We supply machine builders, who fit our equipment into their own lines.
They want a six-axis industrial robot arm, with gripper, that takes brass valve bodies from a belt and loads a machine tool.

1. It grips valve bodies 30 to 40 mm across and up to 2 kg, and doesn't drop them if air or current fails.
2. It carries 15 kg at the tool flange, gripper included, with the load's centre up to 100 mm ahead of the flange and 100 mm off its centre. Add 10 kg of customers' equipment on the forearm near the elbow.
3. With the gripper pointing down it picks parts 1,300 mm from the base centre, 600 to 900 mm above the floor, on every side of the base.
4. Speeds: at least 135°/s on the first three axes, 250°/s on the next two, 500°/s on the last. The last turns 300° each way with air connected.
5. Repeatability is ±0.15 mm.
6. If control fails at full speed, the first three axes are stopped mechanically and only small replaceable parts suffer. Without power the arm holds still.
7. Coolant spray and brass chips: IP64.
8. The floor plate has four M20 anchors on a 420 mm square and two 12 mm pins 300 mm apart, 228 mm ahead of centre. The tool flange is ISO 9409-1-50-7-M6.
9. Our cabinet stands apart. It provides six servo stages, 24 V, RS-422 and 6 bar air, on a 400 V three-phase supply of 4 kW mean. Connections are at the rear of the foot.
10. Mass is at most 260 kg without the cabinet. Customers lift the arm in by crane with a 600 mm wide frame.
11. We need 800 a year.
12. The maker has general machining, gear cutting, sheet metal, welding, painting and assembly, with outside suppliers for castings, forgings, mouldings, heat treatment, electronics and drives.

---

**What the load asks of each axis**

1. I work with estimated masses of 23 kg for the link arm, 47 kg for the forearm and 15 kg for the wrist. Stretched level, the shoulder holds 15 × 9.81 × 1.53 = 225 N m of payload, 177 of wrist, 300 of forearm, 109 of customers' equipment and the gripper's valves (14 kg at 0.79 m) and 68 of link arm: about 880 N m. The elbow holds 130 of payload, 81 of wrist and 19 of equipment and valves, 230 N m in all; the forearm itself nearly balances. The payload's centre lies at most 0.26 m from the wrist centre, so axes 4 and 5 see 147 × 0.26 = 38 N m, and axis 6 sees 147 × 0.1 = 15 N m.

**Reaching the belt with a bent elbow**

2. From wrist centre to fingertip is 261 mm. For a part 900 mm high and 1,300 mm out, the wrist centre is therefore 1,000 mm ahead of the shoulder and 486 mm above it, 1,112 mm away. Links of 580 and 550 mm would just get there, but almost straight, where small moves need fast joints. I take a 650 mm link arm and a 600 mm forearm raised by 155 mm. They span 1,270 mm, and the elbow stays at about 122°. The shoulder is 300 mm out and 675 mm high.

3. The link arm stands on one side, its beam from 62 mm off the centre plane outward. A fork would need a second bearing at each joint, and its other arm would stand where the elbow motor sits. With one side only, forearm and payload stay in the centre plane, which runs between the shoulder reducer's own two bearings.

**Keeping weight off the wrist**

4. Three wrist motors of 3.6 kg at the wrist would add 3 × 3.6 × 9.81 × 0.6 = 64 N m at the elbow, and 80 mm square motors don't fit side by side in a 148 mm barrel. They sit at the elbow instead and drive three concentric shafts. Two use T5 belts; the third is in line. In the wrist, mitre gears and two side belts carry the motion on to axes 5 and 6. The price is coupling: turning axis 4 or 5 moves later axes, and the control must correct for it.

5. The inner shaft is only 10 mm thick and turns at 604 / 6 × 50 = 5,030 rpm. A needle bearing in the gear shaft steadies it. I estimate whirling at 9,500 rpm, still to be tested.

**Torque and speed, axis by axis**

6. The first three axes get cycloidal reducers, because they include bearings for the tilting moment and bear shocks. Axes 4 to 6 get strain wave units, which are short and light.

| Axis | Static need | Rated / peak output, N m | Motor, ratio | Speed |
|---|---|---|---|---|
| 1 | none | 850 / 1,800 | 10 N m, about 120 | 152°/s |
| 2 | 880 | 1,000 / 2,400 | 10 N m, 121 | 152°/s |
| 3 | 230 | 400 / 900 | 4.2 N m, 121 | 152°/s |
| 4 | 38 plus the head | 63 / 137 | 1.3 N m, 80 | 284°/s |
| 5 | 38 plus the head | 63 / 137 | 1.3 N m, 80 | 293°/s |
| 6 | 15 | 25 / 56 | 1.3 N m, 50 | 604°/s |

   Axis 2 needs 152 / 6 × 121 = 3,065 rpm of its motor's 3,100. It carries its load without a spring or counterweight, so I leave those out. Its brake holds 18 × 121 = 2,180 N m.

7. At the link arm's foot, a box of about 174 × 96 mm with 8 mm walls sees 2,400 N m at 13 MPa. Stiffness and casting set the wall, not strength.

**A full turn, and cables that survive it**

8. A fixed stop at 160 mm radius, 24 mm wide, against a 28 mm lug would take 52 / 160 rad = 19° out of the circle. I let the column's lug push a slider along a guide, so axis 1 turns ±181°. The guide can't grow inside the column's skirt, so the slider gives up 10 mm at each end to long crush tubes, which costs 10 / 160 rad = 4° each way.

9. The harness rises through the hollow first reducer, so motor 1 stands 116 mm beside the axis. Over 525 mm the trunk twists 181 / 0.525 = 345° a metre. Single fine-stranded power cores and thin screened cables bear that; jacketed motor cables don't. A standpipe with a rubber boot keeps coolant out of the bore.

**Stopping a run-on**

10. A run-on of axis 1 brings an estimated 665 J. A linear rubber buffer limited to 30 kN would need 2 × 665 / 30,000 = 44 mm of squeeze and would throw the arm back. A steel tube of 18 × 2.5 mm, 38 mm long, folds by 24 mm at 29 kN and absorbs 696 J. Two of these serve axis 2, where I estimate 500 J. On axis 1 they would leave only 5% in hand, so its two tubes are 48 mm long: they fold by 24 × 48 / 38 = 30 mm and take 29 × 30 = 870 J. The link arm's cast lugs must bear the tube's highest force. With a root 17° wide they would see an estimated 160 MPa, and sand-cast A356-T6 yields at about 165 MPa. A root of 24° widens them at the hub from 37 to 46 mm, which leaves 160 × (37 / 46)² = 104 MPa. Axis 3 bends a soft steel pin. All are then renewed.

**Gripping without a drop**

11. A bought parallel gripper presses with 350 N a jaw. At a friction of 0.15 it holds 2 × 350 × 0.15 = 105 N, against 59 N for 2 kg at three times its weight. A two-coil valve keeps its position without current, and a holding valve keeps the pressure. The shafts fill the wrist's centre, so the hoses run outside; a three-way swivel spares them the turn of axis 6.

**How the pieces are made**

- Base, column, link arm, forearm, wrist body and head: A356 sand castings in T6, milled. At 800 a year sand suits these large cored shapes better than dies. As a rule they get 1.5° of draft, and 3 mm of stock where machined. The two side covers are A356 sand castings too.
- Pinions: 16MnCr5, hobbed, case hardened and ground.
- Shafts: C45, turned, three of them from drawn tube; the inner one is hardened shaft steel.
- Wrist housing, output ring, sleeves and trunnion: turned aluminium.
- Hub covers, pulley lids, panel, bracket and valve carrier: laser-cut steel, bent where needed.
- Floor sheet: laser-cut aluminium.
- Stop guide and block: milled C45. Slider: hardened 42CrMo4.
- Bought: motors, reducers, bearings, belts, mitre gears, seals, gripper, valves and connectors.

**Order of assembly and service**

1. Set the base on an open stand; add cable tube, slider and guide.
2. Lower the column with reducer 1 on it and screw it from below. Add standpipe, harness bracket and motor 1.
3. Add reducer 2, link arm and motor 2, then the forearm with reducer 3, then motor 3.
4. Build the wrist on a bench, slide it into the forearm and close its twelve screws.
5. Plug outer and middle shaft in from the rear; fit pulleys, belts, motor plate and wrist motors.
6. Add valve carrier, harness and connector panel, close the base from below with gasket and floor sheet, then add swivel and gripper. Fill the gears and zero each axis with a gauge cartridge.
7. In service, rear belts are tensioned by sliding motors 4 and 5 up to 2.5 mm, wrist belts by eccentric rollers under the side covers.

**Check against the brief**

1. Gripping: met for size, 28 to 46 mm. Holding without air: missed, and how long the trapped air holds is to be tested. Trapped air leaks away, and a torn hose drops the part at once, so the gripper must have a closing spring that alone holds 2 kg at three times its weight, with 59 / (2 × 0.15) = 197 N a jaw. Whether a gripper of this size can be bought with one is still to be checked.
2. Payload: met on static torque. Axis 2 uses 88% of its rating, the highest share of the six. The torque for acceleration, and its mean over a working cycle, must still be worked out for each axis. The customers' 10 kg would otherwise have to share the valve carrier's four M8, so it has four M8 of its own, 60 × 40 mm apart, in a milled pad on the forearm's near side, 172 mm ahead of axis 3. It must come off before motor 4 does.
3. Reach: met. At 900 mm height, the worst, the limit is √(1,270² − 486²) + 300 = 1,473 mm, all round.
4. Speeds: met, at 152, 284 and 604°/s or more. Axis 6 turns ±350°.
5. Repeatability: to be tested.
6. Run-on: to be tested. Axis 1 has 31% of energy in hand, and the link arm's cast lugs see an estimated 104 MPa at the tube's highest force, against a yield of about 165 MPa. Axes 4 and 6 have no hard stop. The brakes hold the arm without power.
7. IP64: to be tested for the base, the sealed motors, plugs, gears and wrist. It's still open for the valve, pressure switch and gripper, which must be ordered in versions of that class. Open drain grooves at the floor would let spray into the base, so a gasketed sheet closes it from below. Condensate that stands more than 4 mm deep on the sheet leaves by an IP64 breather drain plug in the foot's side, and the resolver board is lacquered as well.
8. Floor plate and tool flange: met. The foot has four 22 mm holes for M20 on a 420 mm square and two 12 mm pin holes 300 mm apart, 228 mm ahead of centre; the flange has seven M6 and a 6 mm pin hole on a 50 mm circle.
9. Supply: 400 V and connections met, with six 400 V motors for the six stages, and sockets for power, 24 V and RS-422 beside the air inlet at the rear of the foot. The 4 kW mean is to be tested, since the motors' ratings add up to 8.7 kW.
10. Mass: met by estimate, 228 kg of the 260 allowed. Folded back for lifting, its centre of mass lies an estimated 36 mm ahead of axis 1, and the worst of four eye bolts bears about 228 × (50 + 36) / 125 / 2 = 78 kg of its 340. Safe lifting: missed. The bolts sit below that centre and only 125 mm apart lengthwise, so the arm could tip: lifting brackets must take the slings above it, at a height still to be worked out.
11. Volume: not shown. The processes suit 800 a year, but the hours of machining and assembly per arm must be worked out and set against the shop's capacity.
12. Making: met with the shop and suppliers described, except for zinc plating and blackening, which need a further supplier. Castings, heat treatment, electronics, drives and the other bought parts come from outside; the rest is machining, gear cutting, sheet metal, painting and assembly.

One weak spot remains in the castings. The elbow hub's cover rim, the stop pin's ear, the front carrier post, the bosses behind the equipment pad, the belt box and the column's deck are fed only from a distance, so the first castings need X-rays there.

**Still open**

The model that follows has none of these yet.

- Before release: lifting brackets, gripper spring, IP64 versions of valve, pressure switch and gripper.

design.py (build123d, millimetres) builds the pieces and their assembly, and ends with product, the parts list, where each made piece names the folder of its shop programs. Its other words: bodies: what moves as one, the first standing still; joins: how the copies of a body hold; joints: a tree, each at 0 in the pose drawn; stops: copies that meet at the end of a range; couples: gears, screws, belts and cables; followers: pushed along until they touch; order: each copy with the way it comes from, and how far; show: about six seconds of the product at work; stands: false if it is held, hung or bolted down; mounted: what a wall, door or bench holds; pushed: stays until it is moved on; yearly: how many are made in a year; spec: the ratings, loads, sizes and flows of such a product; drives: what moves each axis; tools: tool points with their payload; harnesses: wires and cables with their ends, holds and runs, cut to length; tolerances: datums, sizes and fits that matter, by piece. Part 1 of 6:

FILE: design.py
"""Six-axis machine tending arm, 15 kg payload, with valve carrier and two-jaw gripper."""

import functools
import math
from bisect import bisect
from collections import namedtuple
from itertools import accumulate

from build123d import *


def on_x(x, y=0, z=0, way=1):
    """A place whose z axis points along x; on_y and on_z likewise."""
    return Plane((x, y, z), (0, 1, 0), (way, 0, 0)).location


def on_y(y, x=0, z=0, way=1):
    return Plane((x, y, z), (1, 0, 0), (0, way, 0)).location


def on_z(z, x=0, y=0, way=1):
    return Plane((x, y, z), (1, 0, 0), (0, 0, way)).location


def polar(radius, angle):
    return radius * math.cos(math.radians(angle)), radius * math.sin(math.radians(angle))


def steps(count, start=0):
    return tuple(start + 360 * k / count for k in range(count))


def around(at, circle):
    """The places of a bolt circle, given as (diameter, angles)."""
    return [at * Pos(*polar(circle[0] / 2, angle)) for angle in circle[1]]


def lifted(places, by):
    return [at * Pos(0, 0, by) for at in places]


# Holes start at their places and run against z. kind: drill, tap or ream; sink: counterbore (diameter, height above the place).
Holes = namedtuple("Holes", "places d depth kind through sink", defaults=("drill", True, None))
# A seat is a round machined face at its place, cleared to a height above it; fit: its wall locates something.
Seat = namedtuple("Seat", "at d height fit inner", defaults=(False, 0))
# A flat is a machined face of length x width at its place, cleared to a height above it.
Flat = namedtuple("Flat", "at length width height radius", defaults=(0,))
PITCH = {3: 0.5, 4: 0.7, 5: 0.8, 6: 1, 8: 1.25, 10: 1.5, 12: 1.75, 16: 2}
CAP_HEAD = {3: (5.5, 2.5), 4: (7, 3), 5: (8.5, 4), 6: (10, 5), 8: (13, 6), 10: (16, 8), 12: (18, 10)}  # ISO 4762 head and key
WASHERS = {5: (5.3, 10, 1), 8: (8.4, 16, 1.6), 12: (13, 24, 2.5)}  # ISO 7089 bore, outside and thickness
LEAD_IN, SLIP, DRAFT, STOCK = 0.5, 0.04, 1.5, 3
TIGHT_BORE, TIGHT = 0.01, 0.006  # interference of ball bearings in their housings (M6) and on their shafts (k5)

# ---------------------------------------------------------------- axes and pose
SHOULDER_OUT, SHOULDER_HIGH, LINK, OFFSET, FOREARM, FLANGE = 300, 675, 650, 155, 600, 140
LEAN, DIP = 19, 13  # link arm forward of upright, forearm below level; the head hangs plumb
SHOULDER = Pos(-SHOULDER_OUT, 0, SHOULDER_HIGH)
LINK_AT = SHOULDER * Rot(0, -LEAN, 0)
ARM_AT = LINK_AT * Pos(0, 0, LINK) * Rot(0, LEAN - DIP, 0)
WRIST_AT = ARM_AT * Pos(-FOREARM, 0, OFFSET)
HEAD_AT = WRIST_AT * Rot(0, DIP, 0)

# ---------------------------------------------------------------- bought drives
Motor = namedtuple("Motor", "side flange thick length cap pcd screw spigot shaft reach collar key end_screw sockets plug plate")
MAIN_MOTOR = Motor(136, 140, 12, 230, 16, 165, 10, 130, 24, 50, 8, (8, 3, 28), 8, ((0, -150), (0, -195)), 23, (180, 0, -88, 46, 70))
ELBOW_MOTOR = Motor(108, 112, 10, 180, 15, 130, 8, 110, 19, 40, 6, (6, 2.5, 22), 5, ((21, -140), (-21, -140)), 23, (180, 0, -50, 52, 60))
WRIST_MOTOR = Motor(80, 85, 8, 175, 4, 100, 6, 60, 10, 20, 6.5, (3, 1.2, 10), 4, ((4, -64), (12, -128)), 17, (0, -2, -40, 32, 24))
WRIST_MOTOR_CAP = (-3, -18, 17)  # across, along and diameter of the round cap beside the wrist motors' rating plate
PLUGS = {23: (26, 28, 15, 48), 17: (21, 16, 12, 36)}  # by thread: diameter, height of the axis, start and length of the plug

Cyclo = namedtuple("Cyclo", "flange thick body spigot length out pins pin throw crank module teeth case_circle case_screw out_circle out_screw bore tapped pin_start cord")
CARRIER_ANGLES = (*range(40, 141, 20), *range(220, 321, 20))
RING_ANGLES = tuple(-90 + side * a for side in (1, -1) for a in range(25, 166, 20))
PIN_COUNT = 40
CYCLO_1 = Cyclo(292, 24, 240, 20, 84, 200, 100, 8, 1.5, 66, 1.5, 39, (274, steps(16, 11.25)), 10, (170, CARRIER_ANGLES), 12, 64, False, 0, 2)
CYCLO_2 = Cyclo(292, 24, 240, 20, 84, 200, 100, 8, 1.5, 51, 1.5, 51, (274, RING_ANGLES), 8, (170, CARRIER_ANGLES), 12, 44, True, -LEAN, 2)
CYCLO_3 = Cyclo(186, 16, 160, 13, 56, 132, 66, 5, 1, 34, 1, 51, (174, steps(16, 11.25)), 6, (108, CARRIER_ANGLES), 8, 26, False, DIP - LEAN, 1.5)
PINION_TEETH, CENTRE_TEETH, WHEEL_TEETH, COLUMN_PINION_TEETH, WHEEL_MODULE, BACKLASH = 17, 49, 91, 25, 2, 0.1

Wave = namedtuple("Wave", "ratio pitch body flange flange_z rear face out case_circle case_screw out_circle out_screw shaft tapped")
WAVE_4 = Wave(80, 63.5, 90, 115, (0, 9), -27, 21, 76, (102, steps(12)), 4, (60, steps(12, 15)), 4, 38, True)
WAVE_5 = Wave(80, 63.5, 82, 100, (-5, 0), -5, 31, 60, (91, steps(12, 15)), 4, (46, steps(8, 22.5)), 5, 14, False)
WAVE_6 = Wave(50, 50.8, 70, 84, (0, 7), -24, 16, 54, (77.5, steps(12, 15)), 3, (44, steps(8, 22.5)), 4, 20, False)

BELT_PITCH, BELT_WIDE, PULLEY_TEETH, REAR_PULLEY_TEETH, PULLEY_WIDE, PULLEY_RIM, PULLEY_NOSE, PULLEY_SEAT, PULLEY_HUB = 5, 10, 25, 30, 15, 2, 3.5, 13.5, (35, 6)
MITRE_MODULE, MITRE_FACE, MITRE_BACK, MITRE_PIN, MITRE_BORE, LARGE_MITRE, SMALL_MITRE = 1.25, 5, 26, 21.5, 8, 26, 18
BEARINGS = {"608": (8, 22, 7), "6200": (10, 30, 9), "6704": (20, 27, 4), "6803": (17, 26, 5), "6806": (30, 42, 7), "6900": (10, 22, 6), "6903": (17, 30, 7), "6810": (50, 65, 7), "6814": (70, 90, 10)}
BEARING_BORE = {name: outer - TIGHT_BORE for name, (_, outer, _) in BEARINGS.items()}
NEEDLE_BEARING = (10, 14, 14)  # HK 1014 2RS
NEEDLE_BORE = NEEDLE_BEARING[1] - 0.015  # the middle of N6, which a drawn cup asks
Snap = namedtuple("Snap", "d groove thick wide")  # snap rings without lugs: SB for bores, SW for shafts
SB_22, SB_30, SB_42, SW_17, SW_30 = Snap(22, 22.6, 1, 1.75), Snap(30, 30.8, 1.2, 1.75), Snap(42, 43.2, 1.5, 2.3), Snap(17, 16.4, 1.2, 1.75), Snap(30, 29.2, 1.5, 2.3)
SNAP_PLAY = 0.1
SHIM = 0.5  # DIN 988; the pack behind each mitre gear is chosen from the measured seats, 0.2 to 0.8, and sets the cone's apex within 0.05
KEY_WIDE, KEY_LONG, KEY_DEEP, KEY_ROOM = 3, 10, 1.8, 0.3  # DIN 6885 key in all shafts of the wrist's drives
CORD, GROOVE_WIDE, GROOVE_DEEP = 2, 1.5, 0.75  # an O-ring's groove is given in cords: 25% squeeze, 70% fill
CLAMP_LONG, CLAMP_WIDE, CLAMP_SCREWS, CLAMP_AXIS, CONDUIT_AXIS = 62, 30, 46, 21, 35
TRUNK_D, BRANCH_D, CONDUIT_D = 28, 24, 32
# Zeroing: a dial gauge on a cartridge pushes its sprung pin up to 5 out, onto the next link; the axis is at zero where the pin sinks deepest into the notch.
# That is with axes 1, 4 and 6 as drawn, the link arm upright, the forearm square to it and the head tilted up by HEAD_ZERO
GAUGE_THREAD, GAUGE_STUB, GAUGE_WAY, GAUGE_GAP, HEAD_ZERO = 8, 3.8, 6.5, 1.5, 100
OIL_PLUG, DRAIN_PLUG, GREASE_PLUG = (10, 7), (16, 9), (6, 3.8)  # thread and its length
SCREW_RINGS = {12: (15, 1.5), 8: (9.5, 1.5)}  # by screw: the O-ring that keeps the oil from its hole, in the face under a reducer's carrier
BONDED_SEALS, BONDED_THICK = {8: (8.7, 10, 13), 5: (5.7, 6.8, 9)}, 1  # by screw: bore of the lip, bore and outside of the steel ring
PORT, FITTING_HIGH, REGULATOR_LONG, BULKHEAD_D, BULKHEAD_OUT, BULKHEAD_IN = (5, 5), 18, 32, 12, 36, 16
AIR_BAR, PURGE_BAR = 6, 0.5


def output_face(gear):
    """From the seat of a cycloidal reducer's flange to its output face."""
    return gear.length * 5 / 7


def motor_circle(motor):
    return motor.pcd, steps(4, 45)


def clamp_holes(at):
    return [at * Pos(side * CLAMP_SCREWS / 2, 0) for side in (1, -1)]


def notch(at):
    return Holes([at], 4, 0.3, through=False)


def screw_ring_seats(face, gear):
    inner, cord = SCREW_RINGS[gear.out_screw]
    return [Seat(at, inner + 2 * cord, GROOVE_DEEP * cord) for at in lifted(around(face, gear.out_circle), -GROOVE_DEEP * cord)]


def snap_groove(at, ring):
    """The groove of a snap ring that bears on a place."""
    return Seat(at, ring.groove, ring.thick + SNAP_PLAY) if ring.groove > ring.d else Seat(at, ring.d + 1, ring.thick + SNAP_PLAY, inner=ring.groove)


# ---------------------------------------------------------------- base
FOOT, FOOT_THICK, ANCHORS, BASE_TOP, BASE_DECK, BASE_ROOF = 500, 28, 420, 305, 300, 280
BASE_SKIN = [(0, 20), (242, 20), (242, FOOT_THICK), (226, FOOT_THICK + 2, 12), (212, BASE_TOP + STOCK, 6), (0, BASE_TOP + STOCK)]
BASE_ROOM = [(0, -STOCK - 1), (213, -STOCK - 1), (199, BASE_ROOF + 4, 25), (108, BASE_ROOF + 4), (100, BASE_ROOF - STOCK), (27, BASE_ROOF - STOCK), (27, BASE_TOP + 5), (0, BASE_TOP + 5)]
BOX_FACE, BOX_WIDE, BOX_HIGH, BOX_MIDDLE, BOX_WINDOW = 290, 262, 244, 132, (210, 170)
BASE_CLAMP = on_z(FOOT_THICK, 120) * Rot(0, 0, 90)
TUBE_D, TUBE_BORE, TUBE_FLANGE, TUBE_FLANGE_THICK, TUBE_CIRCLE = 60, 50, 88, 6, (75, steps(3))
# A run-on of axis 1 at full speed and reach brings 665 J with the rotor; a crush tube folds by 30 at 29 kN, takes 870 J and is then renewed.
STOP_X, STOP_TRAVEL, STOP_NOSE, STOP_PLAY, STOP_FOOT, STOP_FOOT_THICK, STOP_HIGH = -160, 34, (22, 24, 1), 0.4, (32, 56, 8), 8, 55
CRUSH_D, CRUSH_WALL, CRUSH_LONG, CRUSH_STROKE, SHORT_CRUSH_LONG = 18, 2.5, 48, 30, 38  # the short tubes serve axis 2
GUIDE_HALF, GUIDE_THICK, GUIDE_GRIP = [(-124, 108, 6), (-168, 108, 6), (-186, 74, 40), (-198, 28, 40)], 20, 12
GUIDE_AT, GUIDE_SCREWS = on_z(BASE_TOP) * Rot(0, 0, 90), [(x, side * y) for x, y in ((-134, 85), (-134, 30), (-186, 30)) for side in (1, -1)]
GAUGE_1_R = 192
# A sheet on a gasket closes the foot from below, sunk so that its screws clear the floor; condensate leaves by a breather drain plug in the foot's side
FLOOR_SEAT, FLOOR_D, FLOOR_THICK, FLOOR_GASKET, FLOOR_CIRCLE = 6, 454, 2, (428, 1), (442, steps(16, 11.25))  # gasket: bore and squeezed thickness
FLOOR_DRAIN, FLOOR_DRAIN_PLUG = on_y(-246, 0, 12, -1), (12, 10)
SUMP_X, SUMP_Z, SUMP_RIB, SUMP_MOUTH, SUMP_GROOVE = -66, 284, 32, -213.5, 4  # the oil of axis 1 drains by a groove under the carrier and a gallery to the front
BASE_DRAIN, BASE_RINGS = on_x(SUMP_MOUTH, 0, SUMP_Z, -1), screw_ring_seats(on_z(BASE_DECK), CYCLO_1)
PANEL = on_x(BOX_FACE, 0, BOX_MIDDLE)
PANEL_SIZE, PANEL_THICK, PANEL_SEAL = (244, 208), 4, (BOX_WINDOW[0] + 8, BOX_WINDOW[1] + 8, 20)
PANEL_SCREWS = [(x, y) for x in (-114, 0, 114) for y in (-96, 96)]
BASE_CUTS = {
    "foot": Flat(on_z(0, 20, way=-1), FOOT + 60, FOOT + 10, STOCK + 1),
    "floor seat": Seat(on_z(FLOOR_SEAT, way=-1), FLOOR_D + 2, FLOOR_SEAT + 1),
    "floor drain face": Seat(FLOOR_DRAIN, 18, 5),
    "top": Seat(on_z(BASE_TOP), 430, STOCK + 1),
    "reducer pilot": Seat(on_z(BASE_DECK), CYCLO_1.out, BASE_TOP - BASE_DECK, True),
    "tube bore": Seat(on_z(BASE_ROOF - STOCK - 1), TUBE_D, BASE_DECK - BASE_ROOF + STOCK + 1, True),
    "tube face": Seat(on_z(BASE_ROOF, way=-1), TUBE_FLANGE + 3, STOCK + 1),
    **{f"screw face {k + 1}": Seat(at, WASHERS[12][1] + 1, STOCK + 1) for k, at in enumerate(around(on_z(BASE_ROOF, way=-1), CYCLO_1.out_circle))},
    **{f"screw ring {k + 1}": seat for k, seat in enumerate(BASE_RINGS)},
    "oil groove": Flat(on_z(BASE_DECK - SUMP_GROOVE, SUMP_X + 20), 52, 12, SUMP_GROOVE, 6),
    "stop pocket": Flat(GUIDE_AT * on_z(-STOP_FOOT_THICK - 0.3, STOP_X) * Rot(0, 0, 90), 2 * (STOP_TRAVEL + CRUSH_STROKE) + STOP_FOOT[1], STOP_FOOT[0] + 1, STOP_FOOT_THICK + 2, 11),
    "panel face": Flat(PANEL * Pos(0, -10), BOX_WIDE + 10, BOX_HIGH + 20, 12),
    **{f"anchor face {k + 1}": Seat(at, 44, 4) for k, at in enumerate(around(on_z(FOOT_THICK - 2), (ANCHORS * math.sqrt(2), steps(4, 45))))}}
BASE_HOLES = {
    "anchors": Holes(around(on_z(0, way=-1), (ANCHORS * math.sqrt(2), steps(4, 45))), 22, FOOT_THICK),
    "floor pins": Holes([on_z(0, -228, y, -1) for y in (-150, 150)], 12, FOOT_THICK, "ream"),
    "floor screws": Holes(around(on_z(FLOOR_SEAT, way=-1), FLOOR_CIRCLE), 4, 8, "tap", False),
    "floor drain": Holes([FLOOR_DRAIN], FLOOR_DRAIN_PLUG[0], 12, "tap", False),
    "floor drain way": Holes([FLOOR_DRAIN], 6, 36),
    "carrier screws": Holes(around(on_z(BASE_DECK), CYCLO_1.out_circle), 13.5, BASE_DECK - BASE_ROOF + STOCK),
    "tube screws": Holes(around(on_z(BASE_DECK), TUBE_CIRCLE), 5, BASE_DECK - BASE_ROOF + STOCK, "tap"),
    "guide screws": Holes([GUIDE_AT * Pos(*p) for p in GUIDE_SCREWS], 8, 15, "tap", False),
    "sump": Holes([on_z(BASE_DECK - SUMP_GROOVE, SUMP_X)], 10, BASE_DECK - SUMP_GROOVE - SUMP_Z, through=False),
    "drain": Holes([BASE_DRAIN], DRAIN_PLUG[0], 14, "tap", False),
    "gallery": Holes([BASE_DRAIN], 13, SUMP_X - SUMP_MOUTH, through=False),
    "clamp screws": Holes(clamp_holes(BASE_CLAMP * Pos(0, 0, -FOOT_THICK) * Rot(180, 0, 0)), 6, FOOT_THICK, "tap"),
    "panel screws": Holes([PANEL * Pos(*p) for p in PANEL_SCREWS], 5, 12, "tap", False)}
POWER_SOCKET, DATA_SOCKET, IO_SOCKET, AIR_INLET, EARTH_STUD = (0, -58), (78, -20), (-87, -55), (87, -58), (-78, -20)
SOCKET_IN, POWER_WINDOW, POWER_SCREWS = 14, (108, 35), [(x, y) for x in (-65, 65) for y in (-16, 16)]  # bulkhead housing of size 24 B
BOARD_SIZE, BOARD_THICK, BOARD_POST, BOARD_CENTRE = (180, 88), 1.6, 10, (0, 38)
BOARD_SCREWS = [(x, y) for x in (-85, 0, 85) for y in (-39, 39)]

# ---------------------------------------------------------------- column
COLUMN_SEAT, SKIRT, DECK, MOTOR_1_SEAT = BASE_DECK + output_face(CYCLO_1), 312, 444, 450
MOTOR_1_X = WHEEL_MODULE * (WHEEL_TEETH + COLUMN_PINION_TEETH) / 2
RING_R, RING_FACE, RING_BACK, MOTOR_2_SEAT, LINK_SEAT = 161, -35, 25, -50, 56
CYCLO_2_SEAT = LINK_SEAT - output_face(CYCLO_2)
GEAR_2_FLOOR = -30  # the inner face of the wall that carries motor 2
COLUMN_DISC = [(0, SKIRT - 12), (212, SKIRT - 2), (212, COLUMN_SEAT + 14, 12), (150, COLUMN_SEAT + 22), (134, DECK - 6, 20), (0, DECK + 4)]
COLUMN_RING = [(0, MOTOR_2_SEAT - STOCK), (94, MOTOR_2_SEAT - STOCK), (95, -43, 2), (105, -43, 3), (107, RING_FACE, 3), (RING_R - 1, RING_FACE, 5), (RING_R, 0), (RING_R - 1, RING_BACK + STOCK), (0, RING_BACK + STOCK)]
# rows: height, front, rear, near side, far side, fullness
COLUMN_NECK = [(366, -188, 188, -186, 186, 2), (400, -222, 180, -160, 160, 2.1), (450, -282, 130, -122, 118, 2.3), (520, -362, 20, -70, 60, 2.6), (590, -414, -80, -38, 28, 3), (675, -440, -150, -26, 18, 3)]
NECK_WALL, WELL_R, NECK_RELIEF = 10, 92, 184
# Coolant that runs off the deck into the hollow neck leaves by a hole in its far wall, whose sill lies 1 under the floor
NECK_DRAIN_D, NECK_DRAIN_TURN = 12, 28
NECK_DRAIN = on_z(COLUMN_NECK[1][0] + NECK_DRAIN_D / 2 - 1, -130, 137) * Rot(0, 0, NECK_DRAIN_TURN) * on_y(0)
MOTOR_1_BOSS = (24, 30)  # diameter, and depth under the motor's seat, of the bosses that close two of its threads against the gear room
# Axis 2 meets a crush tube, shorter than those of axis 1, 2 degrees past each limit. A run-on at full speed and reach brings 275 J, and 500 J with the rotor and the arm's fall.
# Its highest force, 30 kN, gives 104 MPa in the fillet of the link arm's lug; the block passes it to the column by a sunk foot
BLOCK_R, BLOCK_TURN, BLOCK_SIZE, BLOCK_FOOT, BLOCK_SUNK, BLOCK_GRIP, BLOCK_SCREWS = 166, 5.5, (56, 25, 39), (46, 24, 6), 10, 28, (-11, 11)
BLOCK_SLANT, BLOCK_SOCKET, BLOCK_AXIS, BLOCK_BOSS = 16, 3, 26, (70, 36, 10)
BLOCK_AT = SHOULDER * on_y(RING_BACK - BLOCK_SUNK) * Rot(0, 0, -BLOCK_TURN) * Pos(0, BLOCK_R)
COLUMN_LUG, COLUMN_LUG_R, COLUMN_LUG_END = 28, 152, BASE_TOP + GUIDE_THICK + 4  # it meets the trailing stop
BRACKET_FACE, BRACKET_THICK, BRACKET_WIDE, BRACKET_FOOT, BRACKET_HIGH, BRACKET_CLAMP = -45, 5, 66, 35, 30, 225
BRACKET_WING = [(BRACKET_WIDE / 2, 130, 30), (103, 161, 8), (162, 183, 8), (149, 218, 8), (BRACKET_WIDE / 2, 243, 20), (-BRACKET_WIDE / 2, 243, 8)]
BRACKET_SCREWS = [(-24, y) for y in (-20, 20)]
BRACKET_AT = on_z(MOTOR_1_SEAT, BRACKET_FACE)
SHOULDER_OIL = [SHOULDER * on_y(RING_FACE - 3, way=-1) * Rot(0, 0, turn) * Pos(0, 126) for turn in (0, 180)]  # filler
GAUGE_2_R = 157
COLUMN_GAUGE = on_z(COLUMN_SEAT + 13, 0, -GAUGE_1_R)
LONG_GAUGE = COLUMN_GAUGE.position.Z - BASE_TOP - GUIDE_THICK - GAUGE_GAP
COLUMN_OIL = on_z(MOTOR_1_SEAT, 0, 60)
# The centre gear's lower bearing is inside the reducer. Its upper one slides in the column's roof, whose shoulder keeps the gear down.
CENTRE_BEARING, CENTRE_PLAY, TUBE_SEAL = 419, 0.5, (TUBE_D, 75, 8)
CENTRE_SEAT = BEARINGS["6814"][2] + CENTRE_PLAY
# A standpipe, bonded into the deck, and a boot under the trunk's clamp keep coolant and chips from the cable tube and its seal.
PIPE_D, PIPE_WALL, PIPE_SUNK, PIPE_LONG = 80, 2, 7, 192
PIPE_AT = on_z(MOTOR_1_SEAT - PIPE_SUNK)
BOOT_AT, BOOT_BORE, BOOT_WALL, BOOT_SKIRT, CLIP_WIDE, CLIP_SQUEEZE = PIPE_AT * Pos(0, 0, PIPE_LONG), 78, 2, 14, 9, 0.3
# Four eye bolts DIN 580 carry the robot, or the column alone, on a lifting frame 600 wide. For transport the link arm leans fully back and the forearm
# is folded down on it; the centre of mass then lies 36 ahead of axis 1, but above the bolts, so the robot could tip and must not hang from them
# before it has its lifting brackets, which are still to be designed
EYE_BOLT_D = 12  # thread, major diameter
EYE_BOLT_PITCH = 1.75  # thread pitch
EYE_BOLT_L = 20.5  # thread length below the collar
EYE_BOLT_COLLAR = 30  # collar diameter
EYE_BOLT_E = 10  # collar height
EYE_BOLT_OUTER = 54  # ring, outer diameter
EYE_BOLT_INNER = 30  # ring, inner diameter
EYE_BOLT_H = 53  # from the seat to the ring's top
EYE_FRONT, EYE_REAR, EYE_SIDE, EYE_SEAT = -75, 50, 170, 404
EYES = [on_z(EYE_SEAT, x, side * EYE_SIDE) for x, side in ((EYE_FRONT, -1), (EYE_REAR, -1), (EYE_REAR, 1), (EYE_FRONT, 1))]
COLUMN_CUTS = {
    "skirt": Seat(on_z(SKIRT, way=-1), 430, 13),
    "pin ring face": Seat(on_z(COLUMN_SEAT, way=-1), CYCLO_1.flange + 6, STOCK + 1),
    "pin ring pilot": Seat(on_z(COLUMN_SEAT + 22, way=-1), CYCLO_1.body, 22, True),
    "motor 1 face": Seat(on_z(MOTOR_1_SEAT, MOTOR_1_X), 196, STOCK + 1),
    "bracket face": Seat(on_z(MOTOR_1_SEAT), 160, STOCK + 1),
    "motor 1 pilot": Seat(on_z(MOTOR_1_SEAT - 5, MOTOR_1_X), MAIN_MOTOR.spigot, 5, True),
    "standpipe seat": Seat(PIPE_AT, PIPE_D + 0.3, PIPE_SUNK, True),
    "tube seal": Seat(PIPE_AT * Pos(0, 0, -TUBE_SEAL[2]), *TUBE_SEAL[1:], True),
    "centre boss": Seat(on_z(CENTRE_BEARING, way=-1), 116, STOCK + 1),
    "centre bearing": Seat(on_z(CENTRE_BEARING + CENTRE_SEAT, way=-1), BEARINGS["6814"][1], CENTRE_SEAT, True),
    "centre relief": Seat(on_z(CENTRE_BEARING + CENTRE_SEAT + 1.5, way=-1), 84, 1.5),
    "ring back": Seat(SHOULDER * on_y(RING_BACK), 2 * NECK_RELIEF - 2, STOCK + 1),
    "block pocket": Flat(BLOCK_AT, BLOCK_FOOT[0] + 0.2, BLOCK_FOOT[1] + 0.2, BLOCK_SUNK, BLOCK_FOOT[2]),
    "flange room": Seat(SHOULDER * on_y(CYCLO_2_SEAT), CYCLO_2.flange + 2, RING_BACK - CYCLO_2_SEAT),
    "shoulder pilot": Seat(SHOULDER * on_y(CYCLO_2_SEAT - 21), CYCLO_2.body, 21, True),
    "motor 2 face": Seat(SHOULDER * on_y(MOTOR_2_SEAT, way=-1), 196, STOCK + 1),
    "motor 2 pilot": Seat(SHOULDER * on_y(MOTOR_2_SEAT + 5, way=-1), MAIN_MOTOR.spigot, 5, True),
    "pinion seal": Seat(SHOULDER * on_y(MOTOR_2_SEAT + 16, way=-1), 52, 11, True),
    **{f"plug face {k + 1}": Seat(at, 24, 3) for k, at in enumerate(SHOULDER_OIL)},
    "column gauge face": Seat(COLUMN_GAUGE, 22, 8)}
COLUMN_HOLES = {
    "pin ring screws": Holes(around(on_z(COLUMN_SEAT, way=-1), CYCLO_1.case_circle), 10, 19, "tap", False),
    "motor 1 screws": Holes(around(on_z(MOTOR_1_SEAT, MOTOR_1_X), motor_circle(MAIN_MOTOR)), 10, 21, "tap", False),
    "bracket screws": Holes([BRACKET_AT * Pos(*p) for p in BRACKET_SCREWS], 6, 14, "tap", False),
    "ring screws": Holes([at * Rot(180, 0, 0) for at in around(SHOULDER * on_y(RING_FACE + 11), CYCLO_2.case_circle)], 9, 24, sink=(15, 12)),
    "motor 2 screws": Holes(around(SHOULDER * on_y(MOTOR_2_SEAT, way=-1), motor_circle(MAIN_MOTOR)), 10, 20, "tap"),
    "block screws": Holes([BLOCK_AT * Pos(x, 0) for x in BLOCK_SCREWS], 10, 20, "tap", False),
    "eye bolts": Holes(EYES, EYE_BOLT_D, EYE_BOLT_L + 3, "tap", False, (EYE_BOLT_COLLAR + 4, 20)),
    "zero notch": notch(SHOULDER * on_y(RING_BACK, GAUGE_2_R)),
    "shoulder oil plugs": Holes(SHOULDER_OIL, OIL_PLUG[0], 8, "tap"),
    "user thread": Holes([SHOULDER * on_y(RING_FACE, 0, 150, -1)], 6, 10, "tap", False),
    "column gauge": Holes([COLUMN_GAUGE], GAUGE_THREAD, 17, "tap"),
    "neck drain": Holes([NECK_DRAIN], NECK_DRAIN_D, 18, through=False),
    "oil filler": Holes([COLUMN_OIL], OIL_PLUG[0], 27, "tap")}

# ---------------------------------------------------------------- link arm: z runs from shoulder to elbow
LINK_FACE, LINK_PARTING, LINK_WALL, LINK_FLOOR = 62, 74, 8, 76
LINK_ROWS = [(0, 87, 158), (LINK, 54, 142)]  # along, half width, back face
Hub = namedtuple("Hub", "z front radius back back_radius pocket circle gear")
SHOULDER_HUB = Hub(0, 29, 152, 162, 119, 99, (220, steps(6)), CYCLO_2)
ELBOW_HUB = Hub(LINK, 52, 101, 148, 83, 66, (150, steps(6)), CYCLO_3)
HUBS = {"shoulder": SHOULDER_HUB, "elbow": ELBOW_HUB}
HUB_COVER_THICK, LUG_R, LUG_TIP, LUG_ROOT, LUG_BACKING = 2, 178, 9, 24, (125, 43)  # a lug's width at tip and root in degrees; inner radius and degrees of the thick wall behind it
LUGS = ((-5.5, 1), (136.5, -1))  # the angle of each stop face, and the side on which its lug lies
LINK_PADS = [(52, 276, 20), (54, 205, 20), (-32, 536, 24)]  # across, along, diameter
LINK_CLAMPS = [on_y(SHOULDER_HUB.back, -12, z) for z in (230, 370)]
LINK_PLUG = on_y(LINK_FACE + 2, *LINK_PADS[2][:2], -1)  # it closes a thread for the user's fittings
LINK_BOSS_D, LINK_BOSS_DEEP = 30, 19  # the boss inside the beam that takes this thread
GAUGE_3_R = 98.5
SHOULDER_GAUGE, ELBOW_GAUGE = on_y(RING_BACK + GAUGE_GAP + LONG_GAUGE, GAUGE_2_R), on_y(ELBOW_HUB.back, 0, LINK - GAUGE_3_R)
LINK_RINGS = {name: screw_ring_seats(on_y(LINK_SEAT, 0, hub.z, -1), hub.gear) for name, hub in HUBS.items()}
LINK_CUTS = {
    **{f"{name} rim": Seat(on_y(hub.front, 0, hub.z, -1), 2 * (LUG_R if hub is SHOULDER_HUB else GAUGE_3_R + 8) + 4, STOCK + 1) for name, hub in HUBS.items()},
    "shoulder pilot rim": Seat(on_y(ELBOW_HUB.front, way=-1), CYCLO_2.out + 24, STOCK + 1),
    **{f"{name} pilot": Seat(on_y(LINK_SEAT, 0, hub.z, -1), hub.gear.out, LINK_SEAT - ELBOW_HUB.front, True) for name, hub in HUBS.items()},
    **{f"{name} pinion room": Seat(on_y(LINK_SEAT + 11, 0, hub.z, -1), 36, 11) for name, hub in HUBS.items()},
    **{f"{name} screw ring {k + 1}": seat for name, seats in LINK_RINGS.items() for k, seat in enumerate(seats)},
    **{f"{name} cover face": Seat(on_y(hub.back, 0, hub.z), 2 * hub.back_radius + 6, STOCK + 1) for name, hub in HUBS.items()},
    **{f"clamp pad {k + 1}": Flat(at, CLAMP_LONG + 14, CLAMP_WIDE + 14, STOCK + 1) for k, at in enumerate(LINK_CLAMPS)}}
LINK_HOLES = {
    "shoulder screws": Holes(around(on_y(LINK_FLOOR), CYCLO_2.out_circle), 13.5, LINK_FLOOR - LINK_SEAT + STOCK, sink=(WASHERS[12][1] + 1, 4)),
    "elbow screws": Holes(around(on_y(LINK_FLOOR, 0, LINK), CYCLO_3.out_circle), 9, LINK_FLOOR - LINK_SEAT + STOCK, sink=(WASHERS[8][1] + 1, 4)),
    "cover screws": Holes([at for hub in HUBS.values() for at in around(on_y(hub.back, 0, hub.z), hub.circle)], 5, 10, "tap", False),
    "clamp screws": Holes([at for pad in LINK_CLAMPS for at in clamp_holes(pad)], 6, 12, "tap", False),
    "shoulder gauge": Holes([SHOULDER_GAUGE], GAUGE_THREAD, 7, "tap", False, (19, 30)),
    "shoulder gauge way": Holes([SHOULDER_GAUGE], GAUGE_WAY, SHOULDER_GAUGE.position.Y - SHOULDER_HUB.front),
    "elbow gauge": Holes([ELBOW_GAUGE], GAUGE_THREAD, 13, "tap", sink=(30, STOCK + 1)),
    "elbow gauge way": Holes([on_y(ELBOW_HUB.front, 0, LINK - GAUGE_3_R, -1)], GAUGE_WAY, LINK_FACE + LINK_WALL - ELBOW_HUB.front),
    "fitting thread": Holes([LINK_PLUG], OIL_PLUG[0], 10, "tap", False, (16, 5))}

# ---------------------------------------------------------------- forearm: the origin is on axis 3, the wrist lies toward -x
DRUM_R, DRUM_FACE, DRUM_BACK, MOTOR_3_SEAT = 104, -56, 49, -68
CYCLO_3_SEAT = LINK_SEAT - output_face(CYCLO_3)
ARM_DRUM = [(0, MOTOR_3_SEAT - STOCK), (84, MOTOR_3_SEAT - STOCK), (85, -62), (95, -62, 2), (96, DRUM_FACE), (DRUM_R - 1.5, DRUM_FACE, 4), (DRUM_R, 0), (DRUM_R - 1.5, DRUM_BACK + STOCK), (0, DRUM_BACK + STOCK)]
ARM_CAM_R, ARM_CAM = 116, (202, 240)
NAME_PAD, NAME_PAD_AT = (130, 68, 12), (-172, -59)  # flat field on the near side, milled for the customers' equipment
USER_PAD = on_y(NAME_PAD_AT[1], NAME_PAD_AT[0], OFFSET, -1)
USER_SCREWS, USER_BOSS = [(x, y) for x in (-30, 30) for y in (-20, 20)], (22, 24)  # its threads, and diameter and depth of the bosses behind them
# rows: along, bottom, top, near side, far side, fullness
ARM_TUBE = [(-270, 95, 215, -59, 59, 2), (-200, 95, 215, -58, 58, 2.2), (-140, 92, 219, -58, 58, 2.8), (0, 86, 228, -57, 57, 3.6), (116, 83, 232, -57, 57, 4)]
ARM_WALL, BARREL_R, WRIST_JOINT, BELL_BACK, BELL_PILOT = 7, 75, 282, 337, 116
ARM_FRONT, BELL_CIRCLE = WRIST_JOINT - FOREARM, (135, steps(12, 15))
BELT_BOX_FRONT, BELT_BOX_BACK, BELT_BOX_SIDE, BELT_BOX_HALF, BELT_BOX_WALL = 47, 110, -158, 56, 8
REAR_BELT_TEETH, WRIST_BELT_TEETH = 71, 96
SIDE_MOTOR_Y = -(REAR_BELT_TEETH - REAR_PULLEY_TEETH) * BELT_PITCH / 2
# Motors 4 and 5 slide outward in slots to tension the rear belts, and are clamped to nut bars inside
BELT_SET, NUT_BAR, MOTOR_SQUARE = 2.5, (11, 5), WRIST_MOTOR.pcd / math.sqrt(2)
OUTER_PULLEY = FOREARM + BELT_BOX_FRONT + WRIST_MOTOR.collar + PULLEY_NOSE
REAR_SNAP = OUTER_PULLEY - PULLEY_HUB[1]
REAR_BEARING = REAR_SNAP - BEARINGS["6806"][2]
MOTOR_4_WALL = on_x(BELT_BOX_FRONT + BELT_BOX_WALL, SIDE_MOTOR_Y, OFFSET)


def spigot_slot(face, thick):
    """The slot for a sliding motor's spigot, through a wall from one of its faces."""
    wide = WRIST_MOTOR.spigot + 0.4
    return Flat(face * Pos(-BELT_SET / 2, 0, -thick - 1), wide + BELT_SET, wide, thick + 1, wide / 2)


def sliding_holes(face, thick):
    return Holes(around(face * Pos(-BELT_SET / 2, 0), motor_circle(WRIST_MOTOR)), WRIST_MOTOR.screw + BELT_SET + 0.5, thick)


MOTOR_PLATE_THICK, MOTOR_PLATE_BOSS = 8, 31
MOTOR_PLATE_AT = on_x(BELT_BOX_BACK, 0, OFFSET)
MOTOR_PLATE_SCREWS = [(BELT_BOX_SIDE + 5.5, 6), (-125, 48), (-125, -48), (-62, 48), (-62, -48), (25, 66), (25, -61), (-25, 66), (-25, -61)]
MOTOR_PLATE_PINS = [(-95, 48), (0, -63)]
ARM_LUG_X, ARM_LUG_FACE, ARM_LUG_SIDE = -150, 76, -75
ARM_LUG_Z = ARM_LUG_FACE + 15.5
ARM_CLAMP = on_z(ARM_LUG_FACE, ARM_LUG_X, -30, -1)
# Axis 3 ends 3 degrees past each limit, where a soft steel pin meets the edge of the link arm's front wall. Its sleeve takes a knock at set-up speed.
# A run-on at full speed brings 55 J, and 100 J with the rotor and the forearm's fall: the pin bends by 18 degrees at 10 kN, and is then driven out and renewed
PIN_D, PIN_TIGHT, PIN_SUNK, PIN_SHOULDER, PIN_HIGH, BUFFER_BORE, BUFFER_D, PIN_SEAT, PIN_EAR = 18, 0.05, 34, 28, 50, 15, 25, 36, (60, 42, 20)
PIN_AT = on_y(PIN_SEAT, *polar(120, 160))
CARRIER_Z, CARRIER_POSTS = 245, (-170, 92)
CARRIER_SCREWS = [(x, y) for x in CARRIER_POSTS for y in (-30, 30)]
BELT_CAP_AT, BELT_CAP = on_y(BELT_BOX_SIDE + 1, 79, OFFSET + 3, -1), (34, 20)
ELBOW_OIL = [Rot(0, -12, 0) * on_x(DRUM_R, -27), on_z(-DRUM_R, 0, -27, -1)]  # filler, which sets the level with the forearm level
ARM_CUTS = {
    "drum back": Seat(on_y(DRUM_BACK), 2 * DRUM_R + 1, 10),
    "user pad": Flat(USER_PAD, 124, 62, STOCK + 1),
    "flange room": Seat(on_y(CYCLO_3_SEAT), CYCLO_3.flange + 2, DRUM_BACK - CYCLO_3_SEAT),
    "elbow pilot": Seat(on_y(CYCLO_3_SEAT - 14), CYCLO_3.body, 14, True),
    "motor 3 face": Seat(on_y(MOTOR_3_SEAT, way=-1), 172, STOCK + 1),
    "motor 3 pilot": Seat(on_y(MOTOR_3_SEAT + 5, way=-1), ELBOW_MOTOR.spigot, 5, True),
    "pinion seal": Seat(on_y(MOTOR_3_SEAT + 16, way=-1), 40, 11, True),
    "motor 4 face": Flat(on_y(-59, BELT_BOX_FRONT - 10, OFFSET, -1) * Rot(0, 0, 90), 136, 20, -58 - BELT_BOX_SIDE, 10),
    "clamp face": Flat(on_y(-12, ARM_LUG_X, ARM_LUG_FACE - 10, -1), 92, 20, 64, 10),
    "cap face": Flat(BELT_CAP_AT, BELT_CAP[0] + 6, BELT_CAP[1] + 6, 2, BELT_CAP[1] / 2 + 3),
    "belt window": Flat(BELT_CAP_AT * Pos(0, 0, -11), *BELT_CAP, 11, BELT_CAP[1] / 2),
    "wrist face": Seat(on_x(ARM_FRONT, 0, OFFSET, -1), 2 * BARREL_R + 4, 9),
    "wrist pilot": Seat(on_x(ARM_FRONT + 5, 0, OFFSET, -1), BELL_PILOT, 5, True),
    "plate face": Flat(MOTOR_PLATE_AT * Pos(-53, 2), 236, 160, 8),
    "shaft bearing": Seat(on_x(REAR_BEARING - FOREARM, 0, OFFSET), BEARINGS["6806"][1], FOREARM + BELT_BOX_FRONT + BELT_BOX_WALL - REAR_BEARING, True),
    "snap groove": snap_groove(on_x(REAR_SNAP - FOREARM, 0, OFFSET), SB_42),
    "nut bar seat": Flat(MOTOR_4_WALL * Pos(-1, 0), 88, 83, 2, 7.5),
    "spigot slot": spigot_slot(MOTOR_4_WALL, BELT_BOX_WALL),
    **{f"post {k + 1}": Flat(on_z(CARRIER_Z, x) * Rot(0, 0, 90), 110, 46, 6) for k, x in enumerate(CARRIER_POSTS)}}
BELL_FACE = Seat(on_x(BELL_BACK - FOREARM, 0, OFFSET), 2 * BARREL_R + 4, 6, inner=123)
ARM_HOLES = {
    "pin ring screws": Holes(around(on_y(CYCLO_3_SEAT), CYCLO_3.case_circle), 6, 16, "tap", False),
    "stop pin": Holes([PIN_AT], PIN_D, PIN_SUNK, "ream", False, (PIN_D + 8, STOCK + 1)),
    "drift hole": Holes([PIN_AT], 6, PIN_SEAT + 12),
    "user threads": Holes([USER_PAD * Pos(*p) for p in USER_SCREWS], 8, 14, "tap", False),
    "motor 3 screws": Holes(around(on_y(MOTOR_3_SEAT, way=-1), motor_circle(ELBOW_MOTOR)), 8, 24, "tap"),
    "wrist screws": Holes(around(on_x(ARM_FRONT, 0, OFFSET, -1), BELL_CIRCLE), 6.6, BELL_BACK - WRIST_JOINT + 3),
    "motor 4 screws": sliding_holes(MOTOR_4_WALL, BELT_BOX_WALL),
    "oil plugs": Holes(ELBOW_OIL, DRAIN_PLUG[0], 12, "tap"),
    "zero notch": notch(on_y(DRUM_BACK, 0, -GAUGE_3_R)),
    "plate screws": Holes([MOTOR_PLATE_AT * Pos(*p) for p in MOTOR_PLATE_SCREWS], 5, 10, "tap", False),
    "plate pins": Holes([MOTOR_PLATE_AT * Pos(*p) for p in MOTOR_PLATE_PINS], 5, 9, "ream", False),
    "clamp screws": Holes(clamp_holes(ARM_CLAMP), 6, 12, "tap", False),
    "carrier screws": Holes([on_z(CARRIER_Z, *p) for p in CARRIER_SCREWS], 8, 16, "tap", False)}

# ---------------------------------------------------------------- wrist: the origin is the wrist centre, the elbow lies toward +x
NOSE_R, WRIST_HALF, WRIST_SEAM, FORK_GAP, FORK_FLOOR, CHEEK, SCOOP_FLOOR = 65, 91, 222, 48, 132, 60, 79
# rows: along, half height, half width, fullness
WRIST_ROWS = [(0, NOSE_R, WRIST_HALF, 4), (60, 66.5, WRIST_HALF, 4), (125, 68.5, 90, 3.6), (178, 71, 84, 2.6), (WRIST_SEAM, 73, 73.5, 2), (WRIST_SEAM + 6, 73, 73, 2)]
CAP_RIM = SCOOP_FLOOR + 0.5
SCOOP_X, SCOOP_R = 215, 78  # the covers end on this arc
CROSS_X = (WRIST_BELT_TEETH - PULLEY_TEETH) * BELT_PITCH / 2
WAVE_4_SEAT, WAVE_5_SEAT, WAVE_6_SEAT = 255, 53, -104
SLEEVE_D, SLEEVE_IN, SLEEVE_SEAT, SLEEVE_OUT, SLEEVE_CIRCLE, CAP_D, CAP_THICK = 35, 28, 51, 55, (42.5, steps(3)), 50, 5
# In each cartridge the bearing at the gear locates the shaft, between a shoulder and a snap ring; the one at the pulley slides in its bore, FLOAT off the floor
SLEEVE_NOSE, FLOAT = SLEEVE_IN - 3, 1
RING_D, RING_THICK, RING_NOSE, RING_CIRCLE = 136, 18, 40, (126, steps(10))
BARREL_SEAL, HEAD_SEAL, TRUNNION_SEAL = (RING_D, 143, 4), (WAVE_5.body, 92, 5), (*BEARINGS["6810"][:2], 5)  # lip seals of axes 4 and 5
WRIST_GREASE = [on_z(-65, CROSS_X + x, way=-1) for x in (-11, 11)]  # inlet and outlet of the mitre gears' room
COVER_ANGLES = (100, 180, 260)
COVER_SCREWS, COVER_SCREW_SEAT = [*(polar(55, angle) for angle in COVER_ANGLES), (118, 53), (118, -53)], 64
LID_D, LID_SEAT, LID_THICK, LID_CIRCLE = 62, 89, 2, (49, steps(6, 30))
RECESS_X, RECESS_SIZE, RECESS_FLOOR, RECESS_BOSS, SCALE_X, SCALE_SIZE = 90, (54, 74), 85, 81, 109, (11, 64, 4)
SCALE_SCREWS = (-24, 24)
EAR = (38, 73)
BELT_TUNNEL = (58, 74, 47)  # inner side, outer side and height of the belts' way under the scoop
BELT_MOUTH, BELT_MOUTH_X = 56, 128  # the way widens toward the covers, since the tensioners spread the belts
WRIST_GAUGE = on_y(-CHEEK, *EAR, -1)
SIDES = (1, -1)
ROLLER_D, ROLLER_THROW, ROLLER_HIGH = 30, 6, 12
TENSIONERS = [on_y(side * CHEEK, 68, side * 9.1, side) for side in SIDES]  # inside the wrist belts
# The head meets the buffer of axis 5 a degree past each limit. Beside it the fork's floor falls back, so that head and swivel ring stay clear while it gives
PAD_SIZE, PAD_FOOT, HEAD_PAD = (60, 72, 30), 5, on_x(FORK_FLOOR, way=-1)
FORK_RELIEF, POCKET_WALL = [(PAD_SIZE[1] / 2, 0), (56, 6), (90, 48)], 15  # rows: height, set-back of the floor
WRIST_CUTS = {
    "rear face": Seat(on_x(WRIST_SEAM), 152, 7),
    "ring pilot": Seat(on_x(CROSS_X + 22), RING_NOSE, WRIST_SEAM - CROSS_X - 22, True),
    "front bearing": Seat(on_x(CROSS_X - MITRE_BACK - 7 - SHIM), BEARING_BORE["608"], 9 + SHIM, True),
    "shaft relief": Seat(on_x(CROSS_X - MITRE_BACK - 9), 17, 2 - SHIM),
    **{f"{name} {side}": seat for side in SIDES for name, seat in {
        "flange seat": Seat(on_y(side * WAVE_5_SEAT, way=side), WAVE_5.flange + 1, CHEEK - WAVE_5_SEAT),
        "cheek bore": Seat(on_y(side * (FORK_GAP - 1), way=side), WAVE_5.body, WAVE_5_SEAT - FORK_GAP + 1, True),
        "cap bore": Seat(on_y(side * SLEEVE_SEAT, CROSS_X, way=side), CAP_D, CAP_RIM - SLEEVE_SEAT, True),
        "sleeve bore": Seat(on_y(side * 15, CROSS_X, way=side), SLEEVE_D, SLEEVE_SEAT - 15, True)}.items()}}

WRIST_HOLES = {
    "ring screws": Holes(around(on_x(WRIST_SEAM), RING_CIRCLE), 5, 14, "tap", False),
    "flange screws": Holes([at for s in SIDES for at in around(on_y(s * WAVE_5_SEAT, way=s), WAVE_5.case_circle)], 4, WAVE_5_SEAT - FORK_GAP, "tap"),
    "sleeve screws": Holes([at for s in SIDES for at in around(on_y(s * SLEEVE_SEAT, CROSS_X, way=s), SLEEVE_CIRCLE)], 3, 7, "tap", False),
    "cover screws": Holes([on_y(s * CHEEK, *p, s) for s in SIDES for p in COVER_SCREWS], 4, CHEEK - FORK_GAP, "tap"),
    "tensioner screws": Holes(TENSIONERS, 6, CHEEK - FORK_GAP, "tap"),
    "grease ports": Holes(WRIST_GREASE, GREASE_PLUG[0], 7, "tap", False, (12, 8)),
    "grease ways": Holes(WRIST_GREASE, 4, 43),
    "gauge": Holes([WRIST_GAUGE], GAUGE_THREAD, CHEEK - FORK_GAP, "tap")}
COVER_CUTS = {
    "joint face": Flat(on_y(CHEEK, 50, way=-1), 240, 144, STOCK + 1),
    "lid seat": Seat(on_y(LID_SEAT), LID_D + 3, 3),
    **{f"screw pocket {k + 1}": Flat(on_y(COVER_SCREW_SEAT, *p) * Rot(0, 0, -way) * Pos(7, 0), 22.4, 8.4, 22, 4.2) for k, (p, way) in enumerate(zip(COVER_SCREWS, (*COVER_ANGLES, 90, 270)))}}
COVER_HOLES = {
    "screws": Holes([on_y(COVER_SCREW_SEAT, *p) for p in COVER_SCREWS], 4.5, COVER_SCREW_SEAT - CHEEK),
    "lid screws": Holes(around(on_y(LID_SEAT), LID_CIRCLE), 3, 10, "tap"),
    "scale screws": Holes([on_y(RECESS_FLOOR, SCALE_X, z) for z in SCALE_SCREWS], 3, 6, "tap")}
HOSE_GUIDE, GUIDE_RING = on_y(RECESS_FLOOR + 3.5, RECESS_BOSS), (26, 7)  # on the far cover
GUIDE_COVER_HOLES = {"hose guide": Holes([HOSE_GUIDE], 8, 8.5, "tap", sink=(17, 1))}
HOUSING_FRONT, HOUSING_R = WRIST_SEAM + 1, 74
HOUSING_PORT_PLACES = [(236, 17), (233, -11)]
HOUSING_PORTS = [Rot(angle, 0, 0) * on_y(1 - HOUSING_R, x, way=-1) for x, angle in HOUSING_PORT_PLACES]
HOUSING_HOLES = {
    "reducer screws": Holes(around(on_x(WRIST_JOINT - 10), WAVE_4.case_circle), 4.5, WRIST_JOINT - 10 - WAVE_4_SEAT, sink=(8, 14)),
    "forearm screws": Holes(around(on_x(WRIST_JOINT), BELL_CIRCLE), 6, 17, "tap", False),
    "gauge": Holes(HOUSING_PORTS[:1], GAUGE_THREAD, 5, "tap", sink=(19, 2)),
    "grease port": Holes(HOUSING_PORTS[1:], 6, 5, "tap", sink=(12, 2))}
RING_HOLES = {
    "reducer screws": Holes(around(on_x(WRIST_SEAM + 4.5, way=-1), WAVE_4.out_circle), 4.5, 8, sink=(8, 4.5)),
    "body screws": Holes(around(on_x(WRIST_SEAM, way=-1), RING_CIRCLE), 5.5, RING_THICK),
    "zero notch": notch(HOUSING_PORTS[0] * Pos(0, 0, RING_D / 2 + 1 - HOUSING_R))}
SLEEVE_HOLES = {"screws": Holes(around(on_z(SLEEVE_OUT), SLEEVE_CIRCLE), 3.4, SLEEVE_OUT - SLEEVE_SEAT)}
# The crossed rollers of reducer 5 alone locate the head. Bearing and seal on the other side are pressed into the head first, and the trunnion's plain journal slides through both
TRUNNION_BEARING, TRUNNION_NOSE, TRUNNION_BACK, TRUNNION_D = 33, 30, WAVE_5_SEAT - WAVE_5.rear, BEARINGS["6810"][0] - 0.015
TRUNNION_HOLES = {"screws": Holes(around(on_z(TRUNNION_BACK), WAVE_5.case_circle), 4.5, -WAVE_5.rear)}

# Shafts as (diameter, from, to) along their axis, with the bore. Outer and middle shaft stay in the forearm and plug into the wrist by their keys.
# The gear shaft runs in two ball bearings, the second in the hollow input of reducer 4. So it steadies the middle shaft's plug and, by its needle bearing,
# the inner shaft, which whirls at 9500 rpm and runs at 5030 at most
MIDDLE_PULLEY = FOREARM + BELT_BOX_BACK + MOTOR_PLATE_THICK - WRIST_MOTOR.collar - PULLEY_NOSE - PULLEY_WIDE
COUPLING_END, COUPLING_LONG, COUPLING_D = FOREARM + BELT_BOX_BACK + MOTOR_PLATE_BOSS - WRIST_MOTOR.collar, 25, 19
MIDDLE_BEARING, MIDDLE_SNAP = CROSS_X + MITRE_BACK + SHIM, MIDDLE_PULLEY - PULLEY_HUB[1] - SW_17.thick
PULLEY_BEARING, GENERATOR_END, SOCKET_END, PLUG_LONG, PLUG_FLOAT = MIDDLE_SNAP - BEARINGS["6803"][2], 297, 330, 18, 2
OUTER_SEAT, MIDDLE_SEAT, OUTER_BORE, MIDDLE_BORE = 30, 17, 24, 11
OUTER_SHAFT = [(OUTER_SEAT - SLIP / 2, GENERATOR_END + PLUG_FLOAT - PLUG_LONG, GENERATOR_END + PLUG_FLOAT), (32, GENERATOR_END + PLUG_FLOAT, REAR_BEARING), (OUTER_SEAT + TIGHT, REAR_BEARING, MIDDLE_SNAP)]
MIDDLE_SHAFT = [(MIDDLE_SEAT - SLIP / 2, SOCKET_END + PLUG_FLOAT - PLUG_LONG, SOCKET_END + PLUG_FLOAT), (20, SOCKET_END + PLUG_FLOAT, PULLEY_BEARING),
                (MIDDLE_SEAT + TIGHT_BORE, PULLEY_BEARING, MIDDLE_PULLEY + PULLEY_WIDE - 0.5)]
STEADY_BEARING, STEADY_SEAT = 272, BEARINGS["6704"][0]
STEADY_SHOULDER = STEADY_BEARING + BEARINGS["6704"][2]
GEAR_SHAFT = [(MIDDLE_SEAT + TIGHT_BORE, 191.5, MIDDLE_BEARING + 7), (STEADY_SEAT - 0.5, MIDDLE_BEARING + 7, STEADY_BEARING), (STEADY_SEAT + TIGHT_BORE, STEADY_BEARING, STEADY_SHOULDER), (22, STEADY_SHOULDER, SOCKET_END)]
NEEDLE_SEAT = SOCKET_END - PLUG_LONG - NEEDLE_BEARING[2]
INNER_SHAFT = [(MITRE_BORE + TIGHT, CROSS_X - MITRE_BACK - 7, CROSS_X - 7), (10, CROSS_X - 7, COUPLING_END - PULLEY_SEAT - 1)]
CROSS_SHAFT = [(MITRE_BORE, 10, MITRE_BACK), (13, MITRE_BACK, SLEEVE_IN - SHIM), (10 + TIGHT, SLEEVE_IN - SHIM, SLEEVE_OUT + PULLEY_SEAT - 0.3)]
SPACER, SPACER_BORE = [(13, SLEEVE_IN + BEARINGS["6900"][2], SLEEVE_OUT - BEARINGS["6900"][2])], 10.2
GENERATOR_HUB, GENERATOR_FACE = WAVE_6.rear - 5 - WAVE_6_SEAT, WAVE_6.rear + 16 - WAVE_6_SEAT
HEAD_SPACER = GENERATOR_HUB + SPACER[0][1] - SPACER[0][2]
HEAD_BEARINGS = (MITRE_BACK, HEAD_SPACER - BEARINGS["6200"][2])
HEAD_SHAFT = [(MITRE_BORE, 10, MITRE_BACK), (10 + TIGHT, MITRE_BACK, MITRE_BACK + 9), (14, MITRE_BACK + 9, HEAD_BEARINGS[1]), (10 + TIGHT, HEAD_BEARINGS[1], HEAD_SPACER), (9.98, HEAD_SPACER, GENERATOR_FACE - 0.5)]
MIDDLE_SET, FLAT_DEEP = MIDDLE_PULLEY - PULLEY_HUB[1] / 2, 0.5
INNER_KEY, CROSS_KEY, HEAD_KEY = INNER_SHAFT[-1][2] - 5.8, 61.5, GENERATOR_HUB + 6.5

# ---------------------------------------------------------------- head, flange and gripper: z points away from the tool
HEAD_HALF, HEAD_R, HEAD_END, HEAD_WALL = 46, 52, -134, 14
HEAD_SKIN = [(0, 0), (44, -4), (50, -40, 40), (62, -72, 30), (62, -110, 14), (47, HEAD_END - 2), (0, HEAD_END - 5)]
HEAD_PLUG = on_y(4 - HEAD_HALF, -20, -95, -1)  # it closes a thread for the user's fittings
